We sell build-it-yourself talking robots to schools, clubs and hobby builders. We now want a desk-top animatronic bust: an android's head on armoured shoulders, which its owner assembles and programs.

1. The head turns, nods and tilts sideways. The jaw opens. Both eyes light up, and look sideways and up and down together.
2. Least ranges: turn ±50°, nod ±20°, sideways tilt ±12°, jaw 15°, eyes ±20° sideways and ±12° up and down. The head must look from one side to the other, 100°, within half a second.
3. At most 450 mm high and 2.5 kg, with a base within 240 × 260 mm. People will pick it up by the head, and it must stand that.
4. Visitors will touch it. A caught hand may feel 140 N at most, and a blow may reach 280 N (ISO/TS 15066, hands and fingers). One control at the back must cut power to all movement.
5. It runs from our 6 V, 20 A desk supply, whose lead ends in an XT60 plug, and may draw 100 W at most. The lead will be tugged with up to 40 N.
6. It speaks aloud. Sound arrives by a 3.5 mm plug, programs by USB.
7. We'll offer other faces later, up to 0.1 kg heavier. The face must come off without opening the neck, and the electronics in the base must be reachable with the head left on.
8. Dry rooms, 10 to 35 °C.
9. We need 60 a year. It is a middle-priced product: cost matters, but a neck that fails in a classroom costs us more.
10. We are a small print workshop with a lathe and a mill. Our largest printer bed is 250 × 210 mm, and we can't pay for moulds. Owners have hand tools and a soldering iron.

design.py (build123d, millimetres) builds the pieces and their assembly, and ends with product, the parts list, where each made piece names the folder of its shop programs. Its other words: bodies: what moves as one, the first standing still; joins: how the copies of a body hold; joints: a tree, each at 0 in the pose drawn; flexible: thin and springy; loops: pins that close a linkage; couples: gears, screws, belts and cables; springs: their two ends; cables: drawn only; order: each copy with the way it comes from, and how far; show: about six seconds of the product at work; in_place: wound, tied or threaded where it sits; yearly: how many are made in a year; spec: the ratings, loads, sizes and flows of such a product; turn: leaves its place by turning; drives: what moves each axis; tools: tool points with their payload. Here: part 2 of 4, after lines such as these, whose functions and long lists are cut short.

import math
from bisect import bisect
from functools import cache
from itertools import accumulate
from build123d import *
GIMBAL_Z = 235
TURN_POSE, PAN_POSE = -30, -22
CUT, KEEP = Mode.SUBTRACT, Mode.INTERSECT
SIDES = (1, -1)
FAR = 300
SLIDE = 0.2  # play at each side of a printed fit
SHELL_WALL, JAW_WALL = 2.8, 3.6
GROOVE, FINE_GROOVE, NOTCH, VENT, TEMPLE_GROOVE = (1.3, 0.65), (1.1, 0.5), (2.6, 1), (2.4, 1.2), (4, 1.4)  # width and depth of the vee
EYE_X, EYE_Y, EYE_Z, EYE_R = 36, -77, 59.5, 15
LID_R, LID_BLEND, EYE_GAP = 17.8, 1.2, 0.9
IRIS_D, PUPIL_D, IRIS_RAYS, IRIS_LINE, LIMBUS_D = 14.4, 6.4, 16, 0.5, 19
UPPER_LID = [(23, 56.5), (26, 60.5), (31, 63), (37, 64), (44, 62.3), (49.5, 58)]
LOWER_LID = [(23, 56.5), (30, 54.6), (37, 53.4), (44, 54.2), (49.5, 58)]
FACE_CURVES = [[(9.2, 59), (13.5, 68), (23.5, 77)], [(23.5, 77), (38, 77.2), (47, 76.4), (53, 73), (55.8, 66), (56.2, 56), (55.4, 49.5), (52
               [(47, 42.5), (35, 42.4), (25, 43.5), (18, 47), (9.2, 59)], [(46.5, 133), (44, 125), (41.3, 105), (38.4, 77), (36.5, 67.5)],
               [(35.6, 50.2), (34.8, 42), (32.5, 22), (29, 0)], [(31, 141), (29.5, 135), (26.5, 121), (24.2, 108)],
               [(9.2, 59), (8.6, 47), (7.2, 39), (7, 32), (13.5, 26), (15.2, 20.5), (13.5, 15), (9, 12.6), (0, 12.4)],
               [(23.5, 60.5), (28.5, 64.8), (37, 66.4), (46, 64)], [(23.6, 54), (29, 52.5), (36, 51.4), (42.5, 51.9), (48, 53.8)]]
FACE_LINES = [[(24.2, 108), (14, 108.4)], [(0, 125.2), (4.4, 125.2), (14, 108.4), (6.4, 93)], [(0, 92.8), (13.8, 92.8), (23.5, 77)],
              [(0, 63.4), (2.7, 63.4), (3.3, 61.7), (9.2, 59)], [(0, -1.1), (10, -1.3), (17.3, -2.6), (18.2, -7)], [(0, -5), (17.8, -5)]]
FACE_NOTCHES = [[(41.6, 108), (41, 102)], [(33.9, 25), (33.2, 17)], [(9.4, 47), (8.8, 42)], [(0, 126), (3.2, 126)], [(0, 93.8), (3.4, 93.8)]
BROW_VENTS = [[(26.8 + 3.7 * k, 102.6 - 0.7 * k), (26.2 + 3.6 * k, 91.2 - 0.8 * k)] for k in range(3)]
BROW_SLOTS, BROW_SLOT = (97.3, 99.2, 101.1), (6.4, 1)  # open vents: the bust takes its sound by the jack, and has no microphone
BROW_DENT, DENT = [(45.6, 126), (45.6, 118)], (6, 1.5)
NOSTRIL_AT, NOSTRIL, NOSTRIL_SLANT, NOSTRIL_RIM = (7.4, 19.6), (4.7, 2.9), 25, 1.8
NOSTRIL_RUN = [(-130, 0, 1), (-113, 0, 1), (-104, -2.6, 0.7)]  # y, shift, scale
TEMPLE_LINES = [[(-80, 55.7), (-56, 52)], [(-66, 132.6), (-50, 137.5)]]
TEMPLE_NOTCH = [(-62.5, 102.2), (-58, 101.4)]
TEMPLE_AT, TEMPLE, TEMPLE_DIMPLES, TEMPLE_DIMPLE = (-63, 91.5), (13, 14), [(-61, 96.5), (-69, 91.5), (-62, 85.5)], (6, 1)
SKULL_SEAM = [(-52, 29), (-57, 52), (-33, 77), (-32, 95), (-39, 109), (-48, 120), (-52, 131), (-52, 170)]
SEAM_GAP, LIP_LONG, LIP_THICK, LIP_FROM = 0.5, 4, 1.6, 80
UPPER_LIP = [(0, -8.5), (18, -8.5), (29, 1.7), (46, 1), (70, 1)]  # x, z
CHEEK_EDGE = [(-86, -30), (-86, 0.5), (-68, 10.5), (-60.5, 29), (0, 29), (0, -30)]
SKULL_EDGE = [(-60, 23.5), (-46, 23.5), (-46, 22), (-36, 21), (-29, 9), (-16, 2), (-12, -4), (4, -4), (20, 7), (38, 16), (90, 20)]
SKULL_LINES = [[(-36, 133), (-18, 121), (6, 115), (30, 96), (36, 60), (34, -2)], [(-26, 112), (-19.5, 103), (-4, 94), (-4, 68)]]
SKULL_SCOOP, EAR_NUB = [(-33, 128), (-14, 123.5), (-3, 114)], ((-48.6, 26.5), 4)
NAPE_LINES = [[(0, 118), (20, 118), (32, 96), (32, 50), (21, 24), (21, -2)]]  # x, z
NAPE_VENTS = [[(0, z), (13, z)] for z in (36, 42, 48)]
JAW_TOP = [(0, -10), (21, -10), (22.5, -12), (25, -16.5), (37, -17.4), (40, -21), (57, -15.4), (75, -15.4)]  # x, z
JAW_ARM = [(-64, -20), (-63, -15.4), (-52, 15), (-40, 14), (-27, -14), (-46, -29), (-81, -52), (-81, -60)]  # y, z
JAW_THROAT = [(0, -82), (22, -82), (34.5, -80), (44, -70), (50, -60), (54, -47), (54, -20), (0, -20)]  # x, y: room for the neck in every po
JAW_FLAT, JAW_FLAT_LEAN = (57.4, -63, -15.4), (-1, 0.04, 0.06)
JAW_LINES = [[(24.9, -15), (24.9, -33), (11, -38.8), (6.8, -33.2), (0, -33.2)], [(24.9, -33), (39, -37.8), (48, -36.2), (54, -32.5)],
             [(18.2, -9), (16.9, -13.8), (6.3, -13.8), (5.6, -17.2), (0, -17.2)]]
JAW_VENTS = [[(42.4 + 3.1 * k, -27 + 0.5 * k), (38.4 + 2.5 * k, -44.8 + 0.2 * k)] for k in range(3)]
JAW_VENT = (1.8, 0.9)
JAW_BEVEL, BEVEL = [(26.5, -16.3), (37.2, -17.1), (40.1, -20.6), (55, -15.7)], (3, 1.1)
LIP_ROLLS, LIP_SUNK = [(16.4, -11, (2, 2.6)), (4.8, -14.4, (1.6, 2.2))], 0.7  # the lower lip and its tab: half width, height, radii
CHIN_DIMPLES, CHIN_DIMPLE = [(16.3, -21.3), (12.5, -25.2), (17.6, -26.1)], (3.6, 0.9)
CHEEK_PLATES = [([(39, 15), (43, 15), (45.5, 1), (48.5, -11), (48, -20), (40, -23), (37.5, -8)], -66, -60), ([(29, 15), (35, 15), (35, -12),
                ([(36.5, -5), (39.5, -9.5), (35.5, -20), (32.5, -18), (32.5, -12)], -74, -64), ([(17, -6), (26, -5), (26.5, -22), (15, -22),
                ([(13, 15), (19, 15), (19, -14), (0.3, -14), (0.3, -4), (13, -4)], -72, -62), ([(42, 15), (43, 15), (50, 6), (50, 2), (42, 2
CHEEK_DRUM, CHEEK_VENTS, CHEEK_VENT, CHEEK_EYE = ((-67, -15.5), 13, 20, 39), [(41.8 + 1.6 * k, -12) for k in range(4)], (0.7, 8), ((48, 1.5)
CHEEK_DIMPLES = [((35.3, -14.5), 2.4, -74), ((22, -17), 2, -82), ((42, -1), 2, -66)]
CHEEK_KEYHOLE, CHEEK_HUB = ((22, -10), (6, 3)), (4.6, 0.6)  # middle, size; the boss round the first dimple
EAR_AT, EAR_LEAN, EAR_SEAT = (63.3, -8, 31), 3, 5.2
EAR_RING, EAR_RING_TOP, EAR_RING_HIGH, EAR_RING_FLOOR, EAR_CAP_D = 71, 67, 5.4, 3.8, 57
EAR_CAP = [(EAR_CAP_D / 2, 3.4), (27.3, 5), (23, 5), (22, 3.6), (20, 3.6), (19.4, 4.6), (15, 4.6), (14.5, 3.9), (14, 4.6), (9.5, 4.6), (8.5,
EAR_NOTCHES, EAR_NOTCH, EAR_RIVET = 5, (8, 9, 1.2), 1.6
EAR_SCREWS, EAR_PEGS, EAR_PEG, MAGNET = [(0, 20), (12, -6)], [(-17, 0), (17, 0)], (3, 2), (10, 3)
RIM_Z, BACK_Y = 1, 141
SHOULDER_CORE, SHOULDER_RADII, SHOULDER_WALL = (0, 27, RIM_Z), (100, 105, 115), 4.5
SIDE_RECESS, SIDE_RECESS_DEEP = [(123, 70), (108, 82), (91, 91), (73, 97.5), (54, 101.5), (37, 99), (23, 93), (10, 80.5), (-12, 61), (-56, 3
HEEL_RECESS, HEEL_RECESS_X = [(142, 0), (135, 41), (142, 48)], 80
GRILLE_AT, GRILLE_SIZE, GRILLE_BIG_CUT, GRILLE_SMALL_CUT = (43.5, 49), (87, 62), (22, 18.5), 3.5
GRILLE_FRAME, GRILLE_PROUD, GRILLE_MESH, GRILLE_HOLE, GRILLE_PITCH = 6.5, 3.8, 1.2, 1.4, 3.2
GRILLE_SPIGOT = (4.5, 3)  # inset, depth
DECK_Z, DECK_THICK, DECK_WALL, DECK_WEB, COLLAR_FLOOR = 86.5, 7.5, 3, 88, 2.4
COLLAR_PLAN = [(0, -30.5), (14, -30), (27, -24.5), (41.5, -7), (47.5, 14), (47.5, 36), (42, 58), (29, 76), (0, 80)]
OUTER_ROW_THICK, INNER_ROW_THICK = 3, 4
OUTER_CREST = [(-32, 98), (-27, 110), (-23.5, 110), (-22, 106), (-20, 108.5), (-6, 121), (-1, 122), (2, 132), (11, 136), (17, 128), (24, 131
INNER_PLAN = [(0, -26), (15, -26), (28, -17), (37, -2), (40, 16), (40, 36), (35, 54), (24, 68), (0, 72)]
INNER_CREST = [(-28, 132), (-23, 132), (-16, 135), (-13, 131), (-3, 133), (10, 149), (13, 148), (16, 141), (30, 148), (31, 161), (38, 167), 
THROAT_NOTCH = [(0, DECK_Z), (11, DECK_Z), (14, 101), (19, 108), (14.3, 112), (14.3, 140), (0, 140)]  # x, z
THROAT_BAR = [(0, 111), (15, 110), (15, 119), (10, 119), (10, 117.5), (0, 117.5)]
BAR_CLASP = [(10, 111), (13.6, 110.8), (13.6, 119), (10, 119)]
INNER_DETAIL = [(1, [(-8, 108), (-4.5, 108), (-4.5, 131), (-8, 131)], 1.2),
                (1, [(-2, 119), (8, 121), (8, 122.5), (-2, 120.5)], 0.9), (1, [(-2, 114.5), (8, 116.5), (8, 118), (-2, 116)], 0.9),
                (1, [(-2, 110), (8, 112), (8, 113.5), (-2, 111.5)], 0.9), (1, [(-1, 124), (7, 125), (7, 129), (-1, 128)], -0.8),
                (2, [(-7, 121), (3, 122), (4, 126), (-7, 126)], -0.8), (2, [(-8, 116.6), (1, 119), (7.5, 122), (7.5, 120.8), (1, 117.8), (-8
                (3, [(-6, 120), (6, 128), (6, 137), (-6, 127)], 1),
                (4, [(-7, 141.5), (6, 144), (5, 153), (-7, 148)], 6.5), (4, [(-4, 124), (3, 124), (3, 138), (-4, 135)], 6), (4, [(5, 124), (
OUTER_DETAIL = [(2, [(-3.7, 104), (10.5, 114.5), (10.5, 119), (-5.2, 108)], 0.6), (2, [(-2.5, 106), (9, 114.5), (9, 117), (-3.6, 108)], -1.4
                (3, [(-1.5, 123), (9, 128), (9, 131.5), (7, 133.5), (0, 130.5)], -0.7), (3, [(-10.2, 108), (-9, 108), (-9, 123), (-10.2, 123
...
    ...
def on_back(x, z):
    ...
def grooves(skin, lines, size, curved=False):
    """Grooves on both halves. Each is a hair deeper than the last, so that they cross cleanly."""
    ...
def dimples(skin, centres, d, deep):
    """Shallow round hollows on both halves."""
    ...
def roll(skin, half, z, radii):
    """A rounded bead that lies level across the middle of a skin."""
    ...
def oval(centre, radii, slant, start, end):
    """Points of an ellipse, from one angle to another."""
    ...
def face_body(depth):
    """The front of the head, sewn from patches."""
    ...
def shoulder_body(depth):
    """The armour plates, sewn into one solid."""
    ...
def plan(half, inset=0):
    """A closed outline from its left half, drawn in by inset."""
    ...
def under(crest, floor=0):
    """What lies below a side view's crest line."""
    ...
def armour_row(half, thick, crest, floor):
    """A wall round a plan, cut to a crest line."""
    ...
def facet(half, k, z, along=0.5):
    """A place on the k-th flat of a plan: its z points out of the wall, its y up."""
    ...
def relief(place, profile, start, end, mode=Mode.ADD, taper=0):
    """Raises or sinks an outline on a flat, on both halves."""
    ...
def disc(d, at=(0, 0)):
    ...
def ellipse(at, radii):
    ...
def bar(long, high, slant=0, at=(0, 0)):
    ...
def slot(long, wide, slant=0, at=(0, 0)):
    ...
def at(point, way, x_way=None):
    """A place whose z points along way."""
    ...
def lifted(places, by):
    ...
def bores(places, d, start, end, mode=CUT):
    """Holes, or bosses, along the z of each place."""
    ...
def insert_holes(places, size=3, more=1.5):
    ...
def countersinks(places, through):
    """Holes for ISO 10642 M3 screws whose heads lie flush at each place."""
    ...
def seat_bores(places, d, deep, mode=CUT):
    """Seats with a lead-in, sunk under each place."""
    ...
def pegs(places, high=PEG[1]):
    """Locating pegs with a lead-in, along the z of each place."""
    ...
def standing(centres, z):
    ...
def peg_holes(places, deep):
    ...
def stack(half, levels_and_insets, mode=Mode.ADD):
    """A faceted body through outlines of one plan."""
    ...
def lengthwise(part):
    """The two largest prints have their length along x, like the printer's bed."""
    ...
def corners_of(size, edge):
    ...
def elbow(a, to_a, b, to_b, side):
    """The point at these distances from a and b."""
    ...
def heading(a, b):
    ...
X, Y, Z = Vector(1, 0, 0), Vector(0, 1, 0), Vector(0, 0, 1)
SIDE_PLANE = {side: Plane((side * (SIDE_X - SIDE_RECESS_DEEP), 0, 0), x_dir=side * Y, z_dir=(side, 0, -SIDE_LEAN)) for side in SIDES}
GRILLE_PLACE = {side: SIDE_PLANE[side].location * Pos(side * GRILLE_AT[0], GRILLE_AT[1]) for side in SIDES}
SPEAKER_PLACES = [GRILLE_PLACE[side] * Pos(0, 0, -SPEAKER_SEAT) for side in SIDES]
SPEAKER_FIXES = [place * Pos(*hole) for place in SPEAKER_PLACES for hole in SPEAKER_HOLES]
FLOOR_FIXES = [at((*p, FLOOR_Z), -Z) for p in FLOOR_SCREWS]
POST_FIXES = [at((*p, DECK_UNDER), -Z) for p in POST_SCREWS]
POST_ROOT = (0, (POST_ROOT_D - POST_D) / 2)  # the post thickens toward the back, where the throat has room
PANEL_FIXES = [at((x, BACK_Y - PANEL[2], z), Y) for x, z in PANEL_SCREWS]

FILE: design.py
SUPPLY_HOLES = [(x, 0) for x in span(SUPPLY_SCREWS)]
POWER_BOARD_PLACE = at((*POWER_BOARD_AT, BOARD_Z), -Z, -X)
AMPLIFIER_PLACE = at((*AMPLIFIER_AT, BOARD_Z), -Z, Y)
BASE_TIE = Vector(POWER_BOARD_AT[0] - POWER_PLUGS["harness"][0], TIE_Y, BOARD_Z - BOARD_THICK - HARNESS_HIGH)
LOW_RUN = Location(Z * LOW_TIE_Z, (0, 0, LOW_TIE_ANGLE))  # the harness under the gear; x points away from the axis
TIE_SEATS = lifted([Location(BASE_TIE, (0, 0, 90)), LOW_RUN * Pos(LOW_TIE_R, 0)], HARNESS_D / 2)  # the harness runs along their x
BOARD_FIXES = [POWER_BOARD_PLACE * Pos(*p) for p in corners_of(POWER_BOARD, BOARD_EDGE)] + [AMPLIFIER_PLACE * Pos(*p) for p in AMPLIFIER_HOLES]
TURN_SERVO = at((0, GEAR_CENTRES, POST_Z), -Z, -X)
TURN_SERVO_FIXES = [TURN_SERVO * Pos(*p) for p in SERVO["holes"]]
SERVO_GEAR = Location((0, GEAR_CENTRES, 0), (0, 0, 180 / GEAR_TEETH - TURN_POSE))
THROAT_Z = DECK_Z + COLLAR_FLOOR
THROAT_FIXES = [at((*p, THROAT_Z), -Z) for p in THROAT_SCREWS]
RING_PLACE = [Location(RING_AT, (NECK_LEAN, 0, 0)) * Pos(0, 0, k * RING_PITCH) for k in range(2)]
RING_FIXES = [[RING_PLACE[k] * Pos(*p) for p in screws] for k, screws in enumerate((LOWER_RING_SCREWS, UPPER_RING_SCREWS))]
RING_PEG_PLACES = [[Pos((place * Pos(*p)).position - Z) for p in RING_PEGS] for place in RING_PLACE]  # upright, as the rings come down over the post
NECK = Rot(0, 0, TURN_POSE)
HEAD = NECK * Pos(0, 0, GIMBAL_Z)
GEAR_HUB, YOKE_HUB = Pos(0, 0, HUB_Z[0]), at(Z * HUB_Z[1], -Z, -X)  # in the neck's frame; their z points at the post
HUBS = [NECK * GEAR_HUB, NECK * YOKE_HUB]
HUB_FIXES, PINCH = [at((*p, 0), -Z) for p in HUB_SCREWS], at((-PINCH_SEAT, PINCH_Y, HUB_HIGH / 2), -X)

# Head, in its own frame:
NOD_PIVOTS = [at(X * (side * PIVOT_SEAT), X * side) for side in SIDES]
ROLL_PIVOTS = [at(Y * (side * PIVOT_SEAT), Y * side) for side in SIDES]
LOWER_BALLS = [at((side * EAR_SPAN[1], LEVER, 0), X * side) for side in SIDES]
UPPER_BALLS = [at((side * HORN_X, LEVER - BALL_WIDE / 2, NOD_SERVO_Z), Y) for side in SIDES]
NOD_SERVOS = [at((side * NOD_SERVO_X, NOD_SEAT, NOD_SERVO_Z), Y, Z) for side in SIDES]
NOD_HORNS = [at(servo.position, Y, X * -side) for servo, side in zip(NOD_SERVOS, SIDES)]
RODS = [Plane((side * ROD_X, LEVER, 0), x_dir=(side * (HORN_X - ROD_X), 0, NOD_SERVO_Z), z_dir=Y).location for side in SIDES]  # x runs up the rod
ROD_SPAN = math.hypot(HORN_X - ROD_X, NOD_SERVO_Z)
NOD_SERVO_FIXES = [servo * Pos(*p) for servo in NOD_SERVOS for p in SERVO["holes"]]
FORK_FIXES = [at((*p, FORK_TOP), Z) for p in FORK_SCREWS]
HEAD_BOARD_PLACE = at((0, NOD_SEAT - BULKHEAD_THICK - HEAD_STANDOFF, HEAD_BOARD_Z), -Y, X)
HEAD_BOARD_FIXES = [HEAD_BOARD_PLACE * Pos(*p) for p in corners_of(HEAD_BOARD, BOARD_EDGE)]
KEY_FIXES = [at((side * CHEEK_X[1], *KEY_SCREW), X * side) for side in SIDES]
EAR_PLACE = {side: at((side * EAR_AT[0], *EAR_AT[1:]), (side * cos(EAR_LEAN), 0, -sin(EAR_LEAN)), Y * side) for side in SIDES}
EAR_FIXES = [EAR_PLACE[side] * Pos(side * u, v, -EAR_SEAT) for side in SIDES for u, v in EAR_SCREWS]
JAW_PIVOTS = [at((side * BRACKET_X[1], *JAW_HINGE), X * side) for side in SIDES]
BRACKET_FIXES = [at((side * BRACKET_SCREW, JAW_HINGE[0], FORK_TOP), -Z) for side in SIDES]
BRACKET_PEGS = standing([(side * BRACKET_PEG, JAW_HINGE[0]) for side in SIDES], FORK_TOP)
JAW_PEGS = [at((side * JAW_SCREW_X, JAW_HINGE[0], JAW_SHELF[2][1]), -Z) for side in SIDES]
JAW_FIXES = [at((side * JAW_SCREW_X, y, JAW_SHELF[2][1]), -Z) for side in SIDES for y in JAW_SCREW_Y]
FRAME_FIXES = [at((*p, CORE_TOP), -Z) for p in FRAME_SCREWS]
CHEEK_FIXES = [at((side * x, y, FORK_TOP), -Z) for side in SIDES for x, y in CHEEK_SCREWS]
SERVO_X = LINK_X - MICRO["face"]
JAW_SERVO, TILT_SERVO = at((-SERVO_X, *JAW_SHAFT), -X, -Y), at((SERVO_X, *TILT_SHAFT), X, -Y)
SIDE_SERVO_FIXES = [servo * Pos(*p) for servo in (JAW_SERVO, TILT_SERVO) for p in MICRO["holes"]]
JAW_TIP = elbow(JAW_SHAFT, MICRO["horn"], JAW_PIN, LINK_LONG, 1)
TILT_AT = (EYE_Y + TILT_PIN[0], EYE_Z + TILT_PIN[1])
TILT_TIP = elbow(TILT_SHAFT, MICRO["horn"], TILT_AT, LINK_LONG, 1)
CRADLE = Pos(0, EYE_Y, EYE_Z)
TILT_PIVOTS = [at((side * CRADLE_HUB[0], 0, 0), X * side) for side in SIDES]
PAN_SERVO_PLACE = Pos(*PAN_SERVO, CRADLE_Z[1])
PAN_SERVO_FIXES = [PAN_SERVO_PLACE * Pos(*p) for p in MICRO["holes"]]
EYES = [CRADLE * Location((side * EYE_X, 0, 0), (0, 0, PAN_POSE)) for side in SIDES]
EYE_PIVOT, TIE_PIN, PAN_PIN = at((0, 0, EYE_HUB[2][0]), -Z), Pos(0, EYE_TIE, EYE_HUB[2][1]), Pos(0, EYE_LEVER, EYE_HUB[2][1])
PAN_AT = (-EYE_X - EYE_LEVER * sin(PAN_POSE), EYE_LEVER * cos(PAN_POSE))
PAN_TIP = elbow(PAN_SERVO, MICRO["horn"], PAN_AT, LINK_LONG, 1)


def flank_place(side, x, point, toward):
    """A place on the plane x, at (y, z), with its own x toward another point."""
    return at((side * x, *point), X * side, (0, toward[0] - point[0], toward[1] - point[1]))


JAW_HORN, JAW_LINK = flank_place(-1, SERVO_X, JAW_SHAFT, JAW_TIP), flank_place(-1, LINK_X, JAW_TIP, JAW_PIN)
TILT_HORN, TILT_LINK = flank_place(1, SERVO_X, TILT_SHAFT, TILT_TIP), flank_place(1, LINK_X, TILT_TIP, TILT_AT)
PAN_HORN = CRADLE * PAN_SERVO_PLACE * Rot(0, 0, heading(PAN_SERVO, PAN_TIP))
PAN_LINK = CRADLE * Location((*PAN_TIP, EYE_HUB[2][1]), (0, 0, heading(PAN_TIP, PAN_AT)))
TIE_BAR = Pos((EYES[1] * TIE_PIN).position)


def behind_seam(gap):
    """All that lies behind the seam between face and skull, seen from the side."""
    return [(SKULL_SEAM[0][0] + gap, -FAR), *[(y + gap, z) for y, z in SKULL_SEAM], (FAR, SKULL_SEAM[-1][1]), (FAR, -FAR)]


def key_outline(play):
    """A face key from the side: it tapers where it enters the core."""
    (low, high), tip, mouth = KEY_Z, KEY_Y[1] + 5 * play, CORE_CHEEK[2][0]
    under_side = [(KEY_Y[0], KEY_FRONT_Z[0]), (KEY_CRANK[0], KEY_FRONT_Z[0]), (KEY_CRANK[1], low), (mouth, low), (tip, low + KEY_TAPER)]
    top_side = [(tip, high - KEY_TAPER), (mouth, high), (KEY_CRANK[1], high), (KEY_CRANK[0], KEY_FRONT_Z[1]), (KEY_Y[0], KEY_FRONT_Z[1])]
    return [(y, z - play) for y, z in under_side] + [(y, z + play) for y, z in top_side]


def make_face_shell():
    front = on_front("skull")
    with BuildSketch() as openings:
        with BuildLine():
            Spline(*UPPER_LID)
            Spline(*LOWER_LID)
        make_face()
        mirror(about=Plane.YZ)
        with Locations(*[(0, z) for z in BROW_SLOTS]):
            Rectangle(*BROW_SLOT)
    with BuildPart() as trim:
        pad("x", behind_seam(0), -FAR, FAR)
        pad("y", both([*UPPER_LIP, (UPPER_LIP[-1][0], -FAR), (0, -FAR)]), -FAR, 0)
        pad("x", CHEEK_EDGE, -FAR, FAR)
        pad("y", openings.sketch, -FAR, EYE_Y)
        for side in SIDES:
            loft([Face(Wire.make_ellipse(*[r * scale for r in NOSTRIL], across("y", y).shift_origin((side * (NOSTRIL_AT[0] + shift), y, NOSTRIL_AT[1])).rotated((0, -side * NOSTRIL_SLANT, 0))))
                  for y, shift, scale in NOSTRIL_RUN], ruled=True)
        with Locations(*[(side * EYE_X, EYE_Y, EYE_Z) for side in SIDES]):
            Sphere(EYE_R + EYE_GAP, rotation=(0, 0, 90))
    with BuildPart() as keys:
        pad("x", key_outline(0), CHEEK_X[1], CHEEK_X[1] + KEY_THICK)
        root = [(on_flank(y, KEY_FRONT_Z[0]).X - SHELL_WALL / 2, y) for y in (KEY_Y[0], KEY_Y[0] + KEY_ROOT)]
        pad("z", [(CHEEK_X[1], KEY_Y[0]), *root, (CHEEK_X[1], KEY_Y[0] + KEY_ROOT)], *KEY_FRONT_Z)
        countersinks(lifted(KEY_FIXES[:1], KEY_THICK), KEY_THICK)
        mirror(about=Plane.YZ)
        pad("x", TONGUE_SOCKET, *span(TONGUE[0] + 8))
        block(span(TONGUE[0] + 3 * SLIDE), (TONGUE[1] - 1, 0), (FORK_TOP - SLIDE, CORE_TOP + SLIDE), CUT)
    with BuildPart() as face:
        add(face_body(0))
        add([face_body(SHELL_WALL), trim.part], mode=CUT)
        add(keys.part)
        add(grooves(front, FACE_CURVES, GROOVE, curved=True) + grooves(front, BROW_VENTS, VENT)
            + grooves(on_flank, [oval(TEMPLE_AT, TEMPLE, 0, start, start + 180) for start in (0, 180)], TEMPLE_GROOVE, curved=True)
            + dimples(on_flank, TEMPLE_DIMPLES, *TEMPLE_DIMPLE), mode=CUT)
        add(grooves(front, FACE_LINES, FINE_GROOVE) + grooves(on_flank, TEMPLE_LINES, FINE_GROOVE) + grooves(front, [BROW_DENT], DENT)
            + grooves(front, [oval(NOSTRIL_AT, [r + NOSTRIL_RIM for r in NOSTRIL], NOSTRIL_SLANT, -140, 180)], FINE_GROOVE, curved=True), mode=CUT)
        add(grooves(front, FACE_NOTCHES, NOTCH) + grooves(on_flank, [TEMPLE_NOTCH], NOTCH), mode=CUT)
    return face.part


def along_seam(ahead, behind, low):
    """A band along the upper part of that seam."""
    line = [(y, max(z, low)) for y, z in SKULL_SEAM if z > LIP_FROM]
    return [(y - ahead, z) for y, z in line] + [(y + behind, z) for y, z in line[::-1]]


def make_skull():
    ears = list(EAR_PLACE.values())
    with BuildPart() as skull:
        add(skull_body(0))
        bores(ears, EAR_RING - 1, -4 * EAR_SEAT, 0, Mode.ADD)
        bores(ears, EAR_RING + 2 * SLIDE, 0, 10)
        pad("x", behind_seam(SEAM_GAP), -FAR, FAR, KEEP)
        with BuildPart():  # the lip that lies under the face's edge
            add(skull_body(SHELL_WALL + 3 * SLIDE))
            pad("x", along_seam(LIP_LONG, 2, LIP_FROM + 19), -FAR, FAR, KEEP)
        with BuildPart(mode=CUT):
            add(skull_body(SHELL_WALL))
            bores(ears, EAR_RING - 3, -EAR_SEAT, 10)
            pad("x", along_seam(2 * LIP_LONG, LIP_LONG, LIP_FROM + 18), -FAR, FAR, CUT)
        with BuildPart(mode=CUT):
            add(skull_body(SHELL_WALL + 3 * SLIDE + LIP_THICK))
            pad("x", along_seam(3 * LIP_LONG, 2 * LIP_LONG, 0), -FAR, FAR, KEEP)
        pad("x", under(SKULL_EDGE, -FAR), -FAR, FAR, CUT)
        relief(across("x", on_flank(*EAR_NUB[0]).X), disc(EAR_NUB[1], EAR_NUB[0]), -1, 1)
        bores(EAR_FIXES, CLEAR[3], -1, EAR_SEAT)
        add(grooves(on_flank, SKULL_LINES, GROOVE) + grooves(on_back, NAPE_LINES, GROOVE) + grooves(on_back, NAPE_VENTS, VENT), mode=CUT)
        add(grooves(on_flank, [SKULL_SCOOP], TEMPLE_GROOVE, curved=True), mode=CUT)
    return skull.part


def jaw_flat(side):
    """The flat outside of a jaw arm; its normal points inward."""
    return Plane(origin=(side * JAW_FLAT[0], *JAW_FLAT[1:]), z_dir=(side * JAW_FLAT_LEAN[0], *JAW_FLAT_LEAN[1:]))

def make_jaw():
    front = on_front("jaw")
    corner, top = Vector(JAW_ARM[1]), Vector(JAW_ARM[2])
    beyond = tuple(top + (top - corner))[:2]
    with BuildPart() as jaw:
        add(jaw_body(0))
        for side in SIDES:
            split(bisect_by=jaw_flat(side))
        with BuildPart(mode=CUT):
            add(jaw_body(JAW_WALL))
            for side in SIDES:
                split(bisect_by=jaw_flat(side).offset(JAW_WALL))
                block([side * x for x in JAW_SHELF[0]], *JAW_SHELF[1:], CUT)
        add([roll(front, *sizes) for sizes in LIP_ROLLS])
        pad("x", [*JAW_ARM[2:], (FAR, -FAR), (FAR, FAR), (JAW_ARM[2][0], FAR)], -FAR, FAR, CUT)
        with BuildPart(mode=CUT):
            pad("y", both([*JAW_TOP, (JAW_TOP[-1][0], FAR), (0, FAR)]), -FAR, 0)
            pad("x", [*JAW_ARM[:2], beyond, (FAR, beyond[1]), (FAR, JAW_ARM[0][1])], -FAR, FAR, CUT)
        pad("z", both(JAW_THROAT), -FAR, JAW_SHELF[2][0], CUT)
        peg_holes(JAW_PEGS, JAW_SHELF[2][1] - JAW_SHELF[2][0])
        bores(JAW_FIXES, CLEAR[3], 0, JAW_SHELF[2][1] - JAW_SHELF[2][0])
        add(grooves(front, JAW_LINES, GROOVE) + dimples(front, CHIN_DIMPLES, *CHIN_DIMPLE), mode=CUT)
        add(grooves(front, JAW_VENTS, JAW_VENT) + grooves(front, [JAW_BEVEL], BEVEL), mode=CUT)
    return jaw.part


def make_ear_ring():
    with BuildPart() as ring:
        turned([(0, 0), (EAR_RING / 2, 0), (EAR_RING / 2, 1.2), (EAR_RING_TOP / 2, EAR_RING_HIGH), (EAR_CAP_D / 2 + SLIDE, EAR_RING_HIGH), (EAR_CAP_D / 2 + SLIDE, EAR_RING_FLOOR), (0, EAR_RING_FLOOR)])
        rounds("z", EAR_PEGS, EAR_PEG[0], EAR_RING_FLOOR, EAR_RING_FLOOR + EAR_PEG[1])
        rounds("z", [(0, 0)], MAGNET[0] + SLIDE, EAR_RING_FLOOR - MAGNET[1], EAR_RING_FLOOR, CUT)
        countersinks([Pos(u, v, EAR_RING_FLOOR) for u, v in {(side * u, v) for side in SIDES for u, v in EAR_SCREWS}], EAR_RING_FLOOR)
    return ring.part


def make_ear_cap():
    top = max(z for _, z in EAR_CAP)
    with BuildPart() as cap:
        turned([(0, 0), (EAR_CAP_D / 2 - LEAD_IN, 0), (EAR_CAP_D / 2, LEAD_IN), *EAR_CAP])
        with Locations((0, 0, top)), PolarLocations(EAR_CAP_D / 2 - 3, EAR_NOTCHES, 90):
            Box(EAR_NOTCH[0], EAR_NOTCH[1], 2 * EAR_NOTCH[2], mode=CUT)
        with Locations((0, 0, top)), PolarLocations(EAR_CAP_D / 2 - 3.3, EAR_NOTCHES, 90 + 180 / EAR_NOTCHES):
            Cylinder(EAR_RIVET / 2, 1.6, mode=CUT)
        rounds("z", EAR_PEGS, EAR_PEG[0] + 5 * SLIDE, 0, EAR_PEG[1] + 2 * SLIDE, CUT)
        rounds("z", [(0, 0)], MAGNET[0] + SLIDE, 0, MAGNET[1], CUT)
    return cap.part


def make_eyeball():
    (x0, x1), (front, _), (low, high) = EYE_HUB
    with BuildPart() as ball:
        Sphere(EYE_R, rotation=(0, 0, 90))
        block(span(FAR), (0, FAR), span(FAR), CUT)
        block((x0 - 0.1, x1 + 0.1), (front, 0), (low, high + SLIDE), CUT)
        block(span(FAR), (front - 1, 0), (-FAR, low + SLIDE), CUT)
        rounds("y", [(0, 0)], LED_D + SLIDE, -EYE_R, 0, CUT)
        rounds("y", [(0, 0)], IRIS_D + SLIDE, -EYE_R, -IRIS_BACK, CUT)
        with Locations(at((0, -math.sqrt(EYE_R**2 - LIMBUS_D**2 / 4), 0), Y)):
            Torus(LIMBUS_D / 2, 0.3, mode=CUT)
    return ball.part


def make_iris():
    """A lens with a plain centre in a ring of radial segments."""
    with BuildPart() as iris:
        Sphere(EYE_R, rotation=(90, 0, 0))
        rounds("z", [(0, 0)], IRIS_D, IRIS_BACK, EYE_R + 1, KEEP)
        with BuildPart(mode=CUT):
            with BuildSketch(Plane.XY.offset(IRIS_BACK)):
                with PolarLocations((PUPIL_D + IRIS_D) / 4 + 0.3, IRIS_RAYS):
                    Rectangle((IRIS_D - PUPIL_D) / 2, IRIS_LINE)
                Circle(PUPIL_D / 2 + IRIS_LINE)
                Circle(PUPIL_D / 2, mode=CUT)
            extrude(amount=EYE_R)
            Sphere(EYE_R - IRIS_LINE, rotation=(90, 0, 0), mode=CUT)
    return iris.part


def cheek_insert(side):
    (xs, ys, thick), (drum, drum_d, *drum_x) = CHEEK_FLANGE, CHEEK_DRUM
    with BuildPart() as cheek:
        block(xs, ys, (FORK_TOP - thick, FORK_TOP))
        for outline, start, end in CHEEK_PLATES:
            pad("y", outline, start, end)
        rounds("x", [drum], drum_d, *drum_x)
        rounds("x", [drum], drum_d + 1.6, *span(2, sum(drum_x) / 2))
        rounds("y", [CHEEK_EYE[0]], CHEEK_EYE[1], *CHEEK_PLATES[-1][1:])
        rounds("y", [CHEEK_EYE[0]], CHEEK_EYE[2], *CHEEK_PLATES[-1][1:], CUT)
        for x, z in CHEEK_VENTS:
            block(span(CHEEK_VENT[0], x), span(2, CHEEK_PLATES[0][1]), span(CHEEK_VENT[1], z), CUT)
        (centre, _, y), (middle, size) = CHEEK_DIMPLES[0], CHEEK_KEYHOLE
        rounds("y", [centre], CHEEK_HUB[0], y - CHEEK_HUB[1], y + 1)
        for centre, d, y in CHEEK_DIMPLES:
            rounds("y", [centre], d, y - 1, y + 1.5, CUT)
        pad("y", slot(*size, 90, middle), *span(3, CHEEK_PLATES[3][1]), CUT)
        rounds("z", CHEEK_SCREWS, CLEAR[3], FORK_TOP - thick, FORK_TOP, CUT)
        pegs(standing(CHEEK_PEGS, FORK_TOP))
        if side < 0:
            mirror(about=Plane.YZ, mode=Mode.REPLACE)
    return cheek.part


def make_left_cheek():
    return cheek_insert(1)


def make_right_cheek():
    return cheek_insert(-1)


def grille_outline(inset, small_cuts=False):
    (w, h), (a, b), c = (v / 2 for v in GRILLE_SIZE), GRILLE_BIG_CUT, GRILLE_SMALL_CUT
    half = [(-w, -h + c), (-w + c, -h), (w - a, -h), (w, -h + b)] if small_cuts else [(-w, -h), (w - a, -h), (w, -h + b)]
    return shifted(half + [(-u, -v) for u, v in half], inset, closed=True)


@cache
def make_left_grille():
    field = Face(Wire.make_polygon(grille_outline(GRILLE_FRAME + GRILLE_HOLE)))
    reach = [range(-int(size / GRILLE_PITCH), int(size / GRILLE_PITCH) + 1) for size in GRILLE_SIZE]
    holes = [(i * GRILLE_PITCH / 2, k * GRILLE_PITCH / 2) for i in reach[0] for k in reach[1] if (i + k) % 2 == 0]
    with BuildPart() as grille:
        loft([Face(Wire.make_polygon([(u, v, z) for u, v in grille_outline(inset, True)])) for z, inset in ((0, 0), (GRILLE_PROUD - 1, 0), (GRILLE_PROUD, 1))], ruled=True)
        pad("z", grille_outline(GRILLE_SPIGOT[0]), -GRILLE_SPIGOT[1], 0)
        pad("z", grille_outline(GRILLE_FRAME), -GRILLE_SPIGOT[1], 0, CUT)
        loft([Face(Wire.make_polygon([(u, v, z) for u, v in grille_outline(inset)])) for z, inset in ((GRILLE_MESH, GRILLE_FRAME), (GRILLE_PROUD, GRILLE_FRAME - 1))], mode=CUT)
        bores([Pos(*hole) for hole in holes if field.is_inside((*hole, 0))], GRILLE_HOLE, -1, GRILLE_MESH + 1)
    return grille.part


def make_right_grille():
    with BuildPart() as grille:
        add(mirror(make_left_grille(), about=Plane.YZ, mode=Mode.PRIVATE))
    return grille.part


@cache
def post_column(gap):
    """The post above the deck, or with a gap the room for it."""
    with BuildPart() as column:
        loft([Face(Wire.make_circle(d / 2 + gap, Plane((*centre, z)))) for d, centre, z in ((POST_ROOT_D, POST_ROOT, DECK_Z), (POST_D, (0, 0), POST_NECK))], ruled=True)
        rounds("z", [(0, 0)], POST_D + 2 * gap, POST_NECK, POST_TOP + FAR * gap)
    return column.part


def pillars(tips):
    """Tapered pillars that hang from the shell's roof, as cuts in the room under it."""
    tip, root, long = PILLAR
    add([Solid.make_cone(tip / 2, root / 2, long, Plane(place)) for place in tips], mode=CUT)


def make_shoulders():
    grille, lugs = Plane(GRILLE_PLACE[1]), span(PANEL_LUGS[0], SUPPLY_X)
    with BuildPart() as shell:
        add(shoulder_body(0))
        with BuildPart(mode=CUT):  # the room inside, less what stands in it
            add(shoulder_body(SHOULDER_WALL))
            pad("z", plan(COLLAR_PLAN, -DECK_WALL), DECK_UNDER, FAR, CUT)
            block(span(DECK_WEB), (-FAR, 0), (DECK_UNDER, FAR), CUT)
            pillars([place.position for place in BOARD_FIXES + lifted(TIE_SEATS, TIE_DECK + TIE_SLOT[1] + 1)])
            with Locations(*TIE_SEATS):
                Box(BOSS + 1, HARNESS_D, TIE_DECK + TIE_SLOT[1] + 3, align=(Align.CENTER, Align.CENTER, Align.MIN), mode=CUT)
            relief(grille, grille_outline(2), -SPEAKER_PAD, 5, CUT)
            for u, v in FLOOR_SCREWS:
                block((u - math.copysign(BOSS / 2, u), math.copysign(FAR, u)), span(BOSS, v), (0, FLOOR_Z + BOSS), CUT)
            for side in SIDES:
                block((side * PANEL_WINDOW[0] / 2, side * FAR), (BACK_Y - PANEL_BOSS - 1, FAR), (0, FAR), CUT)
            block(lugs, (BACK_Y - PANEL_BOSS - 1, FAR), (0, FAR), CUT)
        pad("z", plan(FLOOR_PLAN, -2 * SLIDE), 0, FLOOR_Z, CUT)
        pad("z", plan(COLLAR_PLAN, -SLIDE), DECK_Z, FAR, CUT)
        pad("y", both([*THROAT_NOTCH[:3], (THROAT_NOTCH[2][0], FAR), (0, FAR)]), -FAR, 0, CUT)
        relief(SIDE_PLANE[1], SIDE_RECESS, 0, 5, CUT)
        for side in SIDES:
            pad("x", HEEL_RECESS, side * HEEL_RECESS_X, side * FAR, CUT)
        relief(grille, grille_outline(GRILLE_SPIGOT[0] - SLIDE), -SPEAKER_SEAT, 1, CUT)
        seat_bores(SPEAKER_PLACES, SPEAKER_HOLE, SPEAKER_PAD - SPEAKER_SEAT + 1)
        block(span(PANEL[0] + 2 * SLIDE), (BACK_Y - PANEL[2], FAR), span(PANEL[1] + 2 * SLIDE, PANEL_Z), CUT)
        for xs, high in (((-PANEL_WINDOW[0] / 2, lugs[0]), PANEL_WINDOW[1]), (lugs, PANEL_LUGS[1]), ((lugs[1], PANEL_WINDOW[0] / 2), PANEL_WINDOW[1])):
            block(xs, (BACK_Y - PANEL_BOSS - 1, FAR), span(high, PANEL_Z), CUT)
        with Locations(*lifted(TIE_SEATS, TIE_DECK + TIE_SLOT[1] / 2)):
            Box(TIE_SLOT[0], 2 * HARNESS_D, TIE_SLOT[1], mode=CUT)
        seat_bores([at((*POST_ROOT, DECK_UNDER), -Z)], POST_ROOT_D + 2 * SLIDE, DECK_THICK)
        peg_holes(standing([POST_PEG], DECK_UNDER), PEG[1] + 1)
        pegs(standing(THROAT_PEGS, DECK_Z), COLLAR_FLOOR + PEG[1])
        bores(THROAT_FIXES, CLEAR[3], 0, COLLAR_FLOOR + DECK_THICK)
        rounds("z", THROAT_SCREWS, THROAT_SINK[0], DECK_UNDER, DECK_UNDER + THROAT_SINK[1], CUT)
        insert_holes(POST_FIXES, 4, 2)
        insert_holes(FLOOR_FIXES + BOARD_FIXES)
        insert_holes(PANEL_FIXES, more=1)
        insert_holes(SPEAKER_FIXES, more=3)
    return lengthwise(shell.part)


def make_collar():
    with BuildPart() as collar:
        pad("z", plan(COLLAR_PLAN), DECK_Z, THROAT_Z)
        add(armour_row(COLLAR_PLAN, OUTER_ROW_THICK, OUTER_CREST, DECK_Z))
        add(armour_row(INNER_PLAN, INNER_ROW_THICK, INNER_CREST, DECK_Z))
        for row, details in ((INNER_PLAN, INNER_DETAIL), (COLLAR_PLAN, OUTER_DETAIL)):
            for k, outline, rise in details:
                relief(facet(row, k, 0), outline, *((-2, rise) if rise > 0 else (rise, 1)), Mode.ADD if rise > 0 else CUT)
        for outline, ys in COLLAR_BLOCKS:
            for side in SIDES:
                pad("y", [(side * x, z) for x, z in outline], *ys)
        relief(facet(INNER_PLAN, FIN_BOSS[0], 0), ellipse(*FIN_BOSS[1:]), -1, 1.5)
        relief(facet(INNER_PLAN, FIN_BOSS[0], 0), bar(*FIN_RECESS[1], at=FIN_RECESS[0]), 0.3, 2, CUT)
        k, along, z, d = INNER_RIVET
        relief(facet(INNER_PLAN, k, z), disc(d, (along, 0)), -2, 0, CUT)
        pad("y", both([(x, max(z, THROAT_Z)) for x, z in THROAT_NOTCH]), -FAR, 0, CUT)
        pad("y", both(THROAT_BAR), INNER_PLAN[0][1] + 1, INNER_PLAN[0][1] + INNER_ROW_THICK)
        relief(across("y", INNER_PLAN[0][1]), BAR_CLASP, -1.5, 0.2)
        rounds("z", [POST_ROOT], POST_ROOT_D + 2 * POST_GAP, DECK_Z, THROAT_Z, CUT)
        peg_holes(standing(THROAT_PEGS, DECK_Z), COLLAR_FLOOR)
        bores(THROAT_FIXES, CLEAR[3], 0, COLLAR_FLOOR)
    return collar.part


def make_throat():
    top = Plane(RING_PLACE[0])
    brim = top.offset(-THROAT_CONE)
    upright = lambda x, y: (x, y, brim.origin.Z + (y - brim.origin.Y) * math.tan(math.radians(NECK_LEAN)))
    wide, floor, high = THROAT_RECESS
    with BuildPart() as throat:
        loft([Face(Wire.make_polygon(outline)) for outline in ([(x, y, THROAT_Z) for x, y in plan(THROAT_PLAN)], [upright(*p) for p in plan(THROAT_PLAN)],
                                                               [top.from_local_coords(p) for p in plan(THROAT_TOP)])], ruled=True)
        block(span(2 * wide), (-FAR, floor), (0, high), CUT)
        pad("y", both(THROAT_BOX), floor - 3, floor)
        pad("y", plan(THROAT_BOX, 2), floor - 3, floor - 2, CUT)
        pad("y", plan(THROAT_BOX, THROAT_PLATE_INSET), floor - 2.8, floor)
        relief(across("y", THROAT_PLAN[0][1]), bar(*THROAT_SLOTS[0], at=THROAT_SLOTS[1]), -1, 1, CUT)
        rounds("y", [(0, THROAT_EYE[0])], THROAT_EYE[1], floor - 3, floor + 2.5, CUT)
        for z in THROAT_RIBS:
            block(span(FAR), (-FAR, THROAT_PLAN[0][1] + 0.8), span(1, z), CUT)
        relief(across("x", THROAT_FLANK), ellipse(*THROAT_BOSS), 0, 8.2)
        relief(across("x", THROAT_FLANK), THROAT_PANEL, 3, 9.5)
        relief(facet(THROAT_PLAN, 2, 0), THROAT_LEDGE, -1, 1.6)
        block(span(THROAT_PAD[0]), (THROAT_PLAN[0][1] - 0.8, floor), span(*THROAT_PAD[1:]))
        with BuildPart(mode=CUT):  # the hollow
            pad("z", plan(THROAT_HOLLOW), THROAT_Z + BOSS, FAR)
            rounds("z", [tuple(fix.position + Y * 2)[:2] for fix in RING_FIXES[0]], BOSS + 4, 0, FAR, CUT)
            bores(RING_PEG_PLACES[0], BOSS, -FAR, FAR)
        add(post_column(POST_GAP), mode=CUT)
        pegs(RING_PEG_PLACES[0], PEG[1] + 1.5)
        peg_holes(standing(THROAT_PEGS, THROAT_Z), PEG[1] + 1)
        insert_holes(THROAT_FIXES + RING_FIXES[0], more=2.5)
    return throat.part


def neck_ring(upper):
    home = RING_PLACE[upper].inverse()
    with BuildPart() as ring:
        stack(RING_PLAN, RING_BAND)
        pad("x", under(RING_CREST), -FAR, FAR, KEEP)
        stack(RING_PLAN, [level for level in RING_CORE if not upper or level[0] <= UPPER_RING_CORE])
        with Locations(*[(side * RING_NUB[0][0], *RING_NUB[0][1:]) for side in SIDES]):
            Sphere(RING_NUB[1] / 2)
        pad("x", [(RING_PLAN[0][1] + y, z) for y, z in RING_SLOT], *span(RING_SLOT_LONG), CUT)
        along, z, d, hole = RING_BOSS
        relief(facet(RING_PLAN, 1, z, along), disc(d), -1, 0.8)
        relief(facet(RING_PLAN, 1, z, along), disc(hole), -3, 1, CUT)
        relief(facet(RING_PLAN, 3, RING_FRAME[2], 0.4), bar(*RING_FRAME[:2]), -0.2, 0.5, taper=45)
        relief(facet(RING_PLAN, 3, RING_RECESS[2], 0.4), bar(*RING_RECESS[:2]), -1.2, 1, CUT)
        relief(facet(RING_PLAN, 1, 0), RING_CHEVRON[0], -5, -RING_CHEVRON[1])
        relief(facet(RING_PLAN, 2, 0), bar(RING_SEAM[0], RING_SEAM[2] - RING_SEAM[1], at=(2, sum(RING_SEAM[1:]) / 2)), -0.5, 1, CUT)
        for place in RING_VENTS:
            relief(facet(RING_PLAN, 3, 0), bar(*RING_VENT, at=place), -1.6, 1, CUT)
        with BuildPart(mode=CUT):  # the hollow
            pad("z", plan(RING_PLAN, RING_CAVITY), RING_FLOOR, FAR)
            if not upper:
                rounds("z", UPPER_RING_SCREWS, BOSS + 3, 0, FAR, CUT)
                rounds("z", RING_PEGS, BOSS, 0, FAR, CUT)
        bores([home * place for place in RING_FIXES[upper]], CLEAR[3], 0, RING_FLOOR)
        peg_holes([home * place for place in RING_PEG_PLACES[upper]], PEG[1] + 3)
        if upper:
            bores([home], HUB_D + 2.5, 0, FAR)
            split(bisect_by=Plane(home * Pos(0, 0, NECK_TOP)), keep=Keep.BOTTOM)
        else:
            add(post_column(POST_GAP).moved(home), mode=CUT)
            pegs([home * place for place in RING_PEG_PLACES[1]], PEG[1] + 1.5)
            insert_holes([home * place for place in RING_FIXES[1]])
    return ring.part


def make_lower_neck_ring():
    return neck_ring(0)


def make_upper_neck_ring():
    return neck_ring(1)


def make_floor_plate():
    with BuildPart() as plate:
        pad("z", plan(FLOOR_PLAN), FOOT[1], FLOOR_Z)
        chamfer(plate.edges().group_by(Axis.Z)[-1], LEAD_IN)
        for y in FLOOR_VENTS:
            block(span(FLOOR_VENT[0]), span(FLOOR_VENT[1], y), (0, FLOOR_Z), CUT)
        bores(FLOOR_FIXES, CLEAR[3] + SLIDE, 0, FLOOR_THICK)
    return lengthwise(plate.part)


def make_rear_panel():
    with BuildPart() as panel:
        block(span(PANEL[0]), span(PANEL[1]), (-PANEL[2], 0))
        fillet(panel.edges().filter_by(Axis.Z), 2)
        with BuildSketch(Plane.XY.offset(-PANEL[2])), Locations(*[(SUPPLY_X + u, 0) for u, _ in SUPPLY_HOLES]):
            Circle(NUT_TRAP / 2)
            RegularPolygon(NUT_M3[0] / 2 + SLIDE / 2, 6, major_radius=False, rotation=90, mode=CUT)
        extrude(amount=-NUT_M3[1])
        rounds("z", [(x, PANEL_Z - z) for x, z in PANEL_SCREWS], CLEAR[3] + SLIDE, -PANEL[2], 0, CUT)
        block(span(SUPPLY_SCREWS, SUPPLY_X), span(NUT_M3[0] / 2), (-FAR, -PANEL[2]), CUT)
        for x, d in ((SWITCH_X, SWITCH_D + SLIDE), (AUDIO_X, AUDIO_THREAD + 2 * SLIDE), *[(SUPPLY_X + u, CLEAR[3]) for u, _ in SUPPLY_HOLES]):
            rounds("z", [(x, 0)], d, -PANEL[2], 0, CUT)
        block((SWITCH_X, SWITCH_X + SWITCH_KEY[1] + SLIDE), span(SWITCH_KEY[0] + 2 * SLIDE), (-PANEL[2], 0), CUT)
        block(span(SUPPLY_BODY[0] + 2 * SLIDE, SUPPLY_X), span(SUPPLY_BODY[1] + 2 * SLIDE), (-FAR, 0), CUT)
        block(span(USB_HOLE[0], USB_X), span(USB_HOLE[1], PANEL_Z - USB_Z), (-PANEL[2], 0), CUT)
    return panel.part


def servo_posts(servo, place, deep, thick):
    """The two posts under a servo's tabs."""
    for start, way in zip(servo["case"], (-1, 1)):
        post = Solid.make_box(thick, servo["wide"], deep, Plane((min(start + way * SLIDE, start + way * (SLIDE + thick)), -servo["wide"] / 2, -deep)))
        add(post.moved(place))


def stop_sector(radii, arc, start, end, mode=Mode.ADD):
    """A piece of a ring about the neck's axis, with its middle in front."""
    with BuildSketch(Plane.XZ.rotated((0, 0, -90 - arc / 2))) as section:
        Polygon((radii[0], start), (radii[1], start), (radii[1], end), (radii[0], end), align=None)
    revolve(section.sketch, Axis.Z, arc, mode=mode)


def make_post():
    (near, far), servo_front = SERVO["case"], GEAR_CENTRES - SERVO["wide"] / 2 - SLIDE
    with BuildPart() as post:
        pad("z", POST_PLAN, POST_Z, DECK_UNDER)
        fillet(post.edges().filter_by(Axis.Z), 2)
        rounds("z", [POST_ROOT], POST_ROOT_D, DECK_UNDER, DECK_Z)
        add(post_column(0))
        chamfer(post.edges().group_by(Axis.Z)[-1], LEAD_IN)
        block((-far - SLIDE, SLIDE - near), (servo_front, FAR), (POST_Z, DECK_UNDER), CUT)  # the servo slides in from behind
        block((0, FAR), (POST_PLAN[3][1], FAR), (LEAD_NOTCH_Z, DECK_UNDER), CUT)
        stop_sector((STOP_R[0] - 1, STOP_R[1] + 1), STOP_ARC + 2 * STOP_ANGLE, POST_Z, POST_Z + STOP_DEEP + 1, CUT)
        rounds("z", [(0, 0)], POST_BORE, POST_Z, POST_TOP, CUT)
        seat_bores([at((0, 0, POST_Z), -Z), at((0, 0, POST_TOP), Z)], BEARING_6701[3] - PRESS, BEARING_6701[4])
        pegs(standing([POST_PEG], DECK_UNDER))
        bores(POST_FIXES, CLEAR[4], 0, POST_FLANGE)
        bores(POST_FIXES, POST_COUNTERBORE, POST_FLANGE, DECK_UNDER - POST_Z)
        insert_holes(TURN_SERVO_FIXES)
    return post.part

SPINDLE_SHOULDERS = (POST_Z + BEARING_6701[4] + SPINDLE_FLOAT, POST_TOP - BEARING_6701[4])
SPINDLE_STEPS = (POST_Z + SPINDLE_FLOAT, POST_TOP)  # where the bearing seats end
SPINDLE_NOTCHES = (HUB_Z[0] + HUB_HIGH / 2, HUB_Z[1] - HUB_HIGH / 2)


def make_spindle():
    bore, end, seat, middle = (d / 2 for d in (SPINDLE_BORE, SPINDLE_END_D, SPINDLE_SEAT_D, SPINDLE_MIDDLE))
    lower, upper = [[(bore, z + way * EDGE), (bore + EDGE, z), (end - EDGE, z), (end, z + way * EDGE), (end, step - way * EDGE), (seat, step), (seat, shoulder), (middle, shoulder)]
                    for z, step, shoulder, way in zip(SPINDLE_Z, SPINDLE_STEPS, SPINDLE_SHOULDERS, SIDES)]
    with BuildPart() as spindle:
        turned(lower + upper[::-1])
        for z in SPINDLE_NOTCHES:
            block(span(FAR), (SPINDLE_D / 2 - SPINDLE_NOTCH[1], FAR), span(SPINDLE_NOTCH[0], z), CUT)
    return spindle.part


def make_clamp_hub():
    r, bore, top = HUB_D / 2, SPINDLE_D / 2, HUB_HIGH + NOSE
    with BuildPart() as hub:
        turned([(bore, EDGE), (bore + EDGE, 0), (r - EDGE, 0), (r, EDGE), (r, HUB_HIGH - EDGE), (r - EDGE, HUB_HIGH), (NOSE_D / 2, HUB_HIGH), (NOSE_D / 2, top), (bore + EDGE, top), (bore, top - EDGE)])
        rounds("z", HUB_SCREWS, 3, 0, HUB_HIGH, CUT)
        rounds("z", [(HUB_DOWEL, 0)], DOWEL[0], 0, HUB_HIGH, CUT)
        bores([PINCH], PINCH_COUNTERBORE, 0, HUB_D)
        bores([PINCH], CLEAR[4], -PINCH_SEAT, 0)
        bores([PINCH], 4, -HUB_D, 0)
        block(span(HUB_SLIT), (0, HUB_D), (0, top), CUT)
    return hub.part


def gear_teeth():
    """Involute spur teeth, 20 degrees; a tooth points along +x."""
    pitch = GEAR_MODULE * GEAR_TEETH / 2
    base, root, tip = pitch * cos(20), pitch - 1.25 * GEAR_MODULE, pitch + GEAR_MODULE
    involute = lambda r: math.degrees(math.sqrt(r * r / base**2 - 1) - math.acos(base / r))
    half = lambda r: 90 / GEAR_TEETH - math.degrees(GEAR_BACKLASH / 4 / pitch) + involute(pitch) - involute(max(r, base))
    polar = lambda r, a: (r * cos(a), r * sin(a))
    radii = [base + (tip - base) * k / 4 for k in range(5)]
    with BuildSketch() as teeth:
        with BuildLine():
            for k in range(GEAR_TEETH):
                a = 360 * k / GEAR_TEETH
                for way in SIDES:
                    Line(polar(root, a + way * (half(root) + 1)), polar(base, a + way * half(base)))
                    Spline(*[polar(r, a + way * half(r)) for r in radii])
                ThreePointArc(polar(tip, a - half(tip)), polar(tip, a), polar(tip, a + half(tip)))
                ThreePointArc(polar(root, a + half(root) + 1), polar(root, a + 180 / GEAR_TEETH), polar(root, a + 360 / GEAR_TEETH - half(root) - 1))
        make_face()
    return teeth.sketch


def gear_blank():
    """The teeth, chamfered at both ends so that they slide into mesh."""
    tip, c = GEAR_MODULE * (GEAR_TEETH / 2 + 1), GEAR_CHAMFER
    pad("z", gear_teeth(), GEAR_Z, GEAR_TOP)
    for z, way in zip((GEAR_Z, GEAR_TOP), SIDES):
        turned([(tip - c, z), (tip + c, z), (tip + c, z + 2 * c * way)], CUT)


def hub_seat(hub, thick, mouth):
    """What a clamp hub asks of the print on it: the spindle's pilot, a slot for the dowel, four holes, and a flared lip for the harness."""
    floor = SPINDLE_PILOT + EDGE
    with BuildPart() as holes:
        seat_bores([Location()], SPINDLE_D + SLIDE, floor, Mode.ADD)
        with BuildSketch(Plane.XZ):
            with BuildLine():
                Polyline((mouth / 2, -thick), (0, -thick), (0, 0), (LIP_D / 2, 0), (LIP_D / 2, -floor - 1))
                TangentArc((LIP_D / 2, -floor - 1), (mouth / 2, -thick), tangent=(0, -1))
            make_face()
        revolve(axis=Axis.Z)
        with BuildSketch(), Locations((HUB_DOWEL, 0)):
            SlotOverall(DOWEL[0] + 1, DOWEL[0] + SLIDE)
        extrude(amount=HUB_HIGH - DOWEL[1] - 1)
        bores(HUB_FIXES, CLEAR[3], 0, thick, Mode.ADD)
    add(holes.part.moved(hub), mode=CUT)


def timing_mark(angle):
    """With the head facing ahead, the two gears' marks face each other."""
    d, r = GEAR_MARK
    rounds("z", [(r * cos(angle), r * sin(angle))], d, GEAR_Z, GEAR_Z + 0.6, CUT)


def make_spindle_gear():
    with BuildPart() as gear:
        gear_blank()
        rounds("z", [(0, 0)], HUB_D, GEAR_TOP, HUB_Z[0])
        stop_sector((0, STOP_R[1]), STOP_ARC, GEAR_TOP - GEAR_CHAMFER, HUB_Z[0])
        stop_sector(STOP_R, STOP_ARC, HUB_Z[0], POST_Z + STOP_DEEP)  # it meets the ends of the groove in the post
        hub_seat(GEAR_HUB, HUB_Z[0] - GEAR_Z, 14)
        rounds("z", HUB_SCREWS, GEAR_COUNTERBORE[0], GEAR_Z, GEAR_Z + GEAR_COUNTERBORE[1], CUT)
        with Locations(Location((0, 0, GEAR_Z), (0, 0, GEAR_SLOT_ANGLE))):  # through teeth that never mesh: the gear comes off sideways over the harness
            Box(GEAR_CENTRES, GEAR_SLOT, FAR, align=(Align.MIN, Align.CENTER, Align.MIN), mode=CUT)
        timing_mark(90)
    return gear.part


def make_servo_gear():
    with BuildPart() as gear:
        gear_blank()
        rounds("z", [(0, 0)], DISC_RIM[0], GEAR_TOP, GEAR_TOP + DISC_RIM[1])
        seat_bores([Pos(0, 0, GEAR_TOP + DISC_RIM[1])], DISC_D + SLIDE, DISC_RIM[1])
        rounds("z", DISC_HOLES, CLEAR[3], GEAR_Z, GEAR_TOP, CUT)
        rounds("z", [(0, 0)], 6.4, GEAR_Z, GEAR_TOP, CUT)
        timing_mark(270 - 180 / GEAR_TEETH)
    return gear.part


def pivot_seats(pivots):
    """Seats for 623 bearings, open outward, with a shoulder for the outer ring."""
    seat_bores(lifted(pivots, EAR_SPAN[1] - PIVOT_SEAT), BEARING_623[3] - PRESS, EAR_SPAN[1] - PIVOT_SEAT)
    bores(pivots, BEARING_623[3] - 2.5, EAR_SPAN[0] - PIVOT_SEAT, 0)


def spring_eye(z, way):
    """A lug with a hole for the balance spring's hook."""
    pad("x", [(LEVER - 3, z), (LEVER + 3, z), (LEVER + 4, z + 5 * way), (LEVER - 4, z + 5 * way)], *span(3))
    rounds("x", [(LEVER, z + 2.5 * way)], 2, *span(3), CUT)


def make_yoke():
    tie = YOKE_TIE / 2
    with BuildPart() as yoke:
        rounds("z", [(0, 0)], YOKE_FLANGE, *YOKE_BASE)
        block(span(2 * EAR_SPAN[1]), span(FAR), YOKE_BASE, KEEP)
        for side in SIDES:
            xs = [side * x for x in EAR_SPAN]
            pad("x", [(-EAR_R, YOKE_BASE[0]), (EAR_R, YOKE_BASE[0]), (EAR_R, -12), (LEVER, -tie), (LEVER, tie), (EAR_R, tie), (tie, EAR_R), (-tie, EAR_R), (-EAR_R, tie)], *xs)
            pad("y", [(xs[0], tie - YOKE_RELIEF[1]), (xs[0] + side * YOKE_RELIEF[0], tie), (xs[0], tie)], EAR_R, LEVER - tie - 1, CUT)
        rounds("x", [(LEVER, 0)], YOKE_TIE + 1, *span(2 * EAR_SPAN[1]))
        pad("x", NAPE_GUARD, *span(2 * EAR_SPAN[1]))
        spring_eye(SPRING_Z[0], -1)
        hub_seat(Pos(0, 0, -GIMBAL_Z) * YOKE_HUB, YOKE_BASE[1] - YOKE_BASE[0], 9)
        pivot_seats(NOD_PIVOTS)
        rounds("x", [(LEVER, 0)], 3 + SLIDE, -FAR, FAR, CUT)
    return yoke.part


def make_cross():
    with BuildPart() as cross:
        Box(CROSS, CROSS, CROSS_HIGH)
        seat_bores([at(Z * (side * CROSS_HIGH / 2), Z * side) for side in SIDES], CROSS_BORE, CROSS_HIGH)
        bores(NOD_PIVOTS + ROLL_PIVOTS, 3, -PIVOT_SEAT, 0)
    return cross.part


def make_cable_bush():
    """A slit sleeve that snaps into the cross and keeps the harness off its edges."""
    (bore, barb, slit), r, z = CABLE_BUSH, (CROSS_BORE - SLIDE) / 2, CROSS_HIGH / 2
    half = [(r, z - LEAD_IN + SLIDE), (CROSS_BORE / 2 + barb, z + SLIDE), (r, z + 1.2), (bore / 2, z + 1.2)]
    with BuildPart() as bush:
        turned([*half, *[(u, -v) for u, v in half[::-1]]])
        block((0, FAR), span(slit), span(FAR), CUT)
    return bush.part


def make_fork():
    under_plate, (inner, outer) = FORK_TOP - FORK_PLATE, EAR_SPAN
    with BuildPart() as fork:
        block(span(2 * EAR_R + 1), span(2 * outer + 1), (under_plate, FORK_TOP))
        for side in SIDES:
            block(span(2 * EAR_R), (side * inner, side * outer), (0, under_plate))
            rounds("y", [(0, 0)], 2 * EAR_R, side * inner, side * outer)
            block(span(2 * EAR_R + 1), (side * (inner - 1.5), side * (outer + 0.5)), (EAR_R + 1, under_plate))
        seat_bores([at((0, 0, under_plate), -Z)], FORK_HOLE, FORK_PLATE)
        pivot_seats(ROLL_PIVOTS)
        pegs(standing(FORK_PEGS, FORK_TOP))
        insert_holes(FORK_FIXES)
    return fork.part
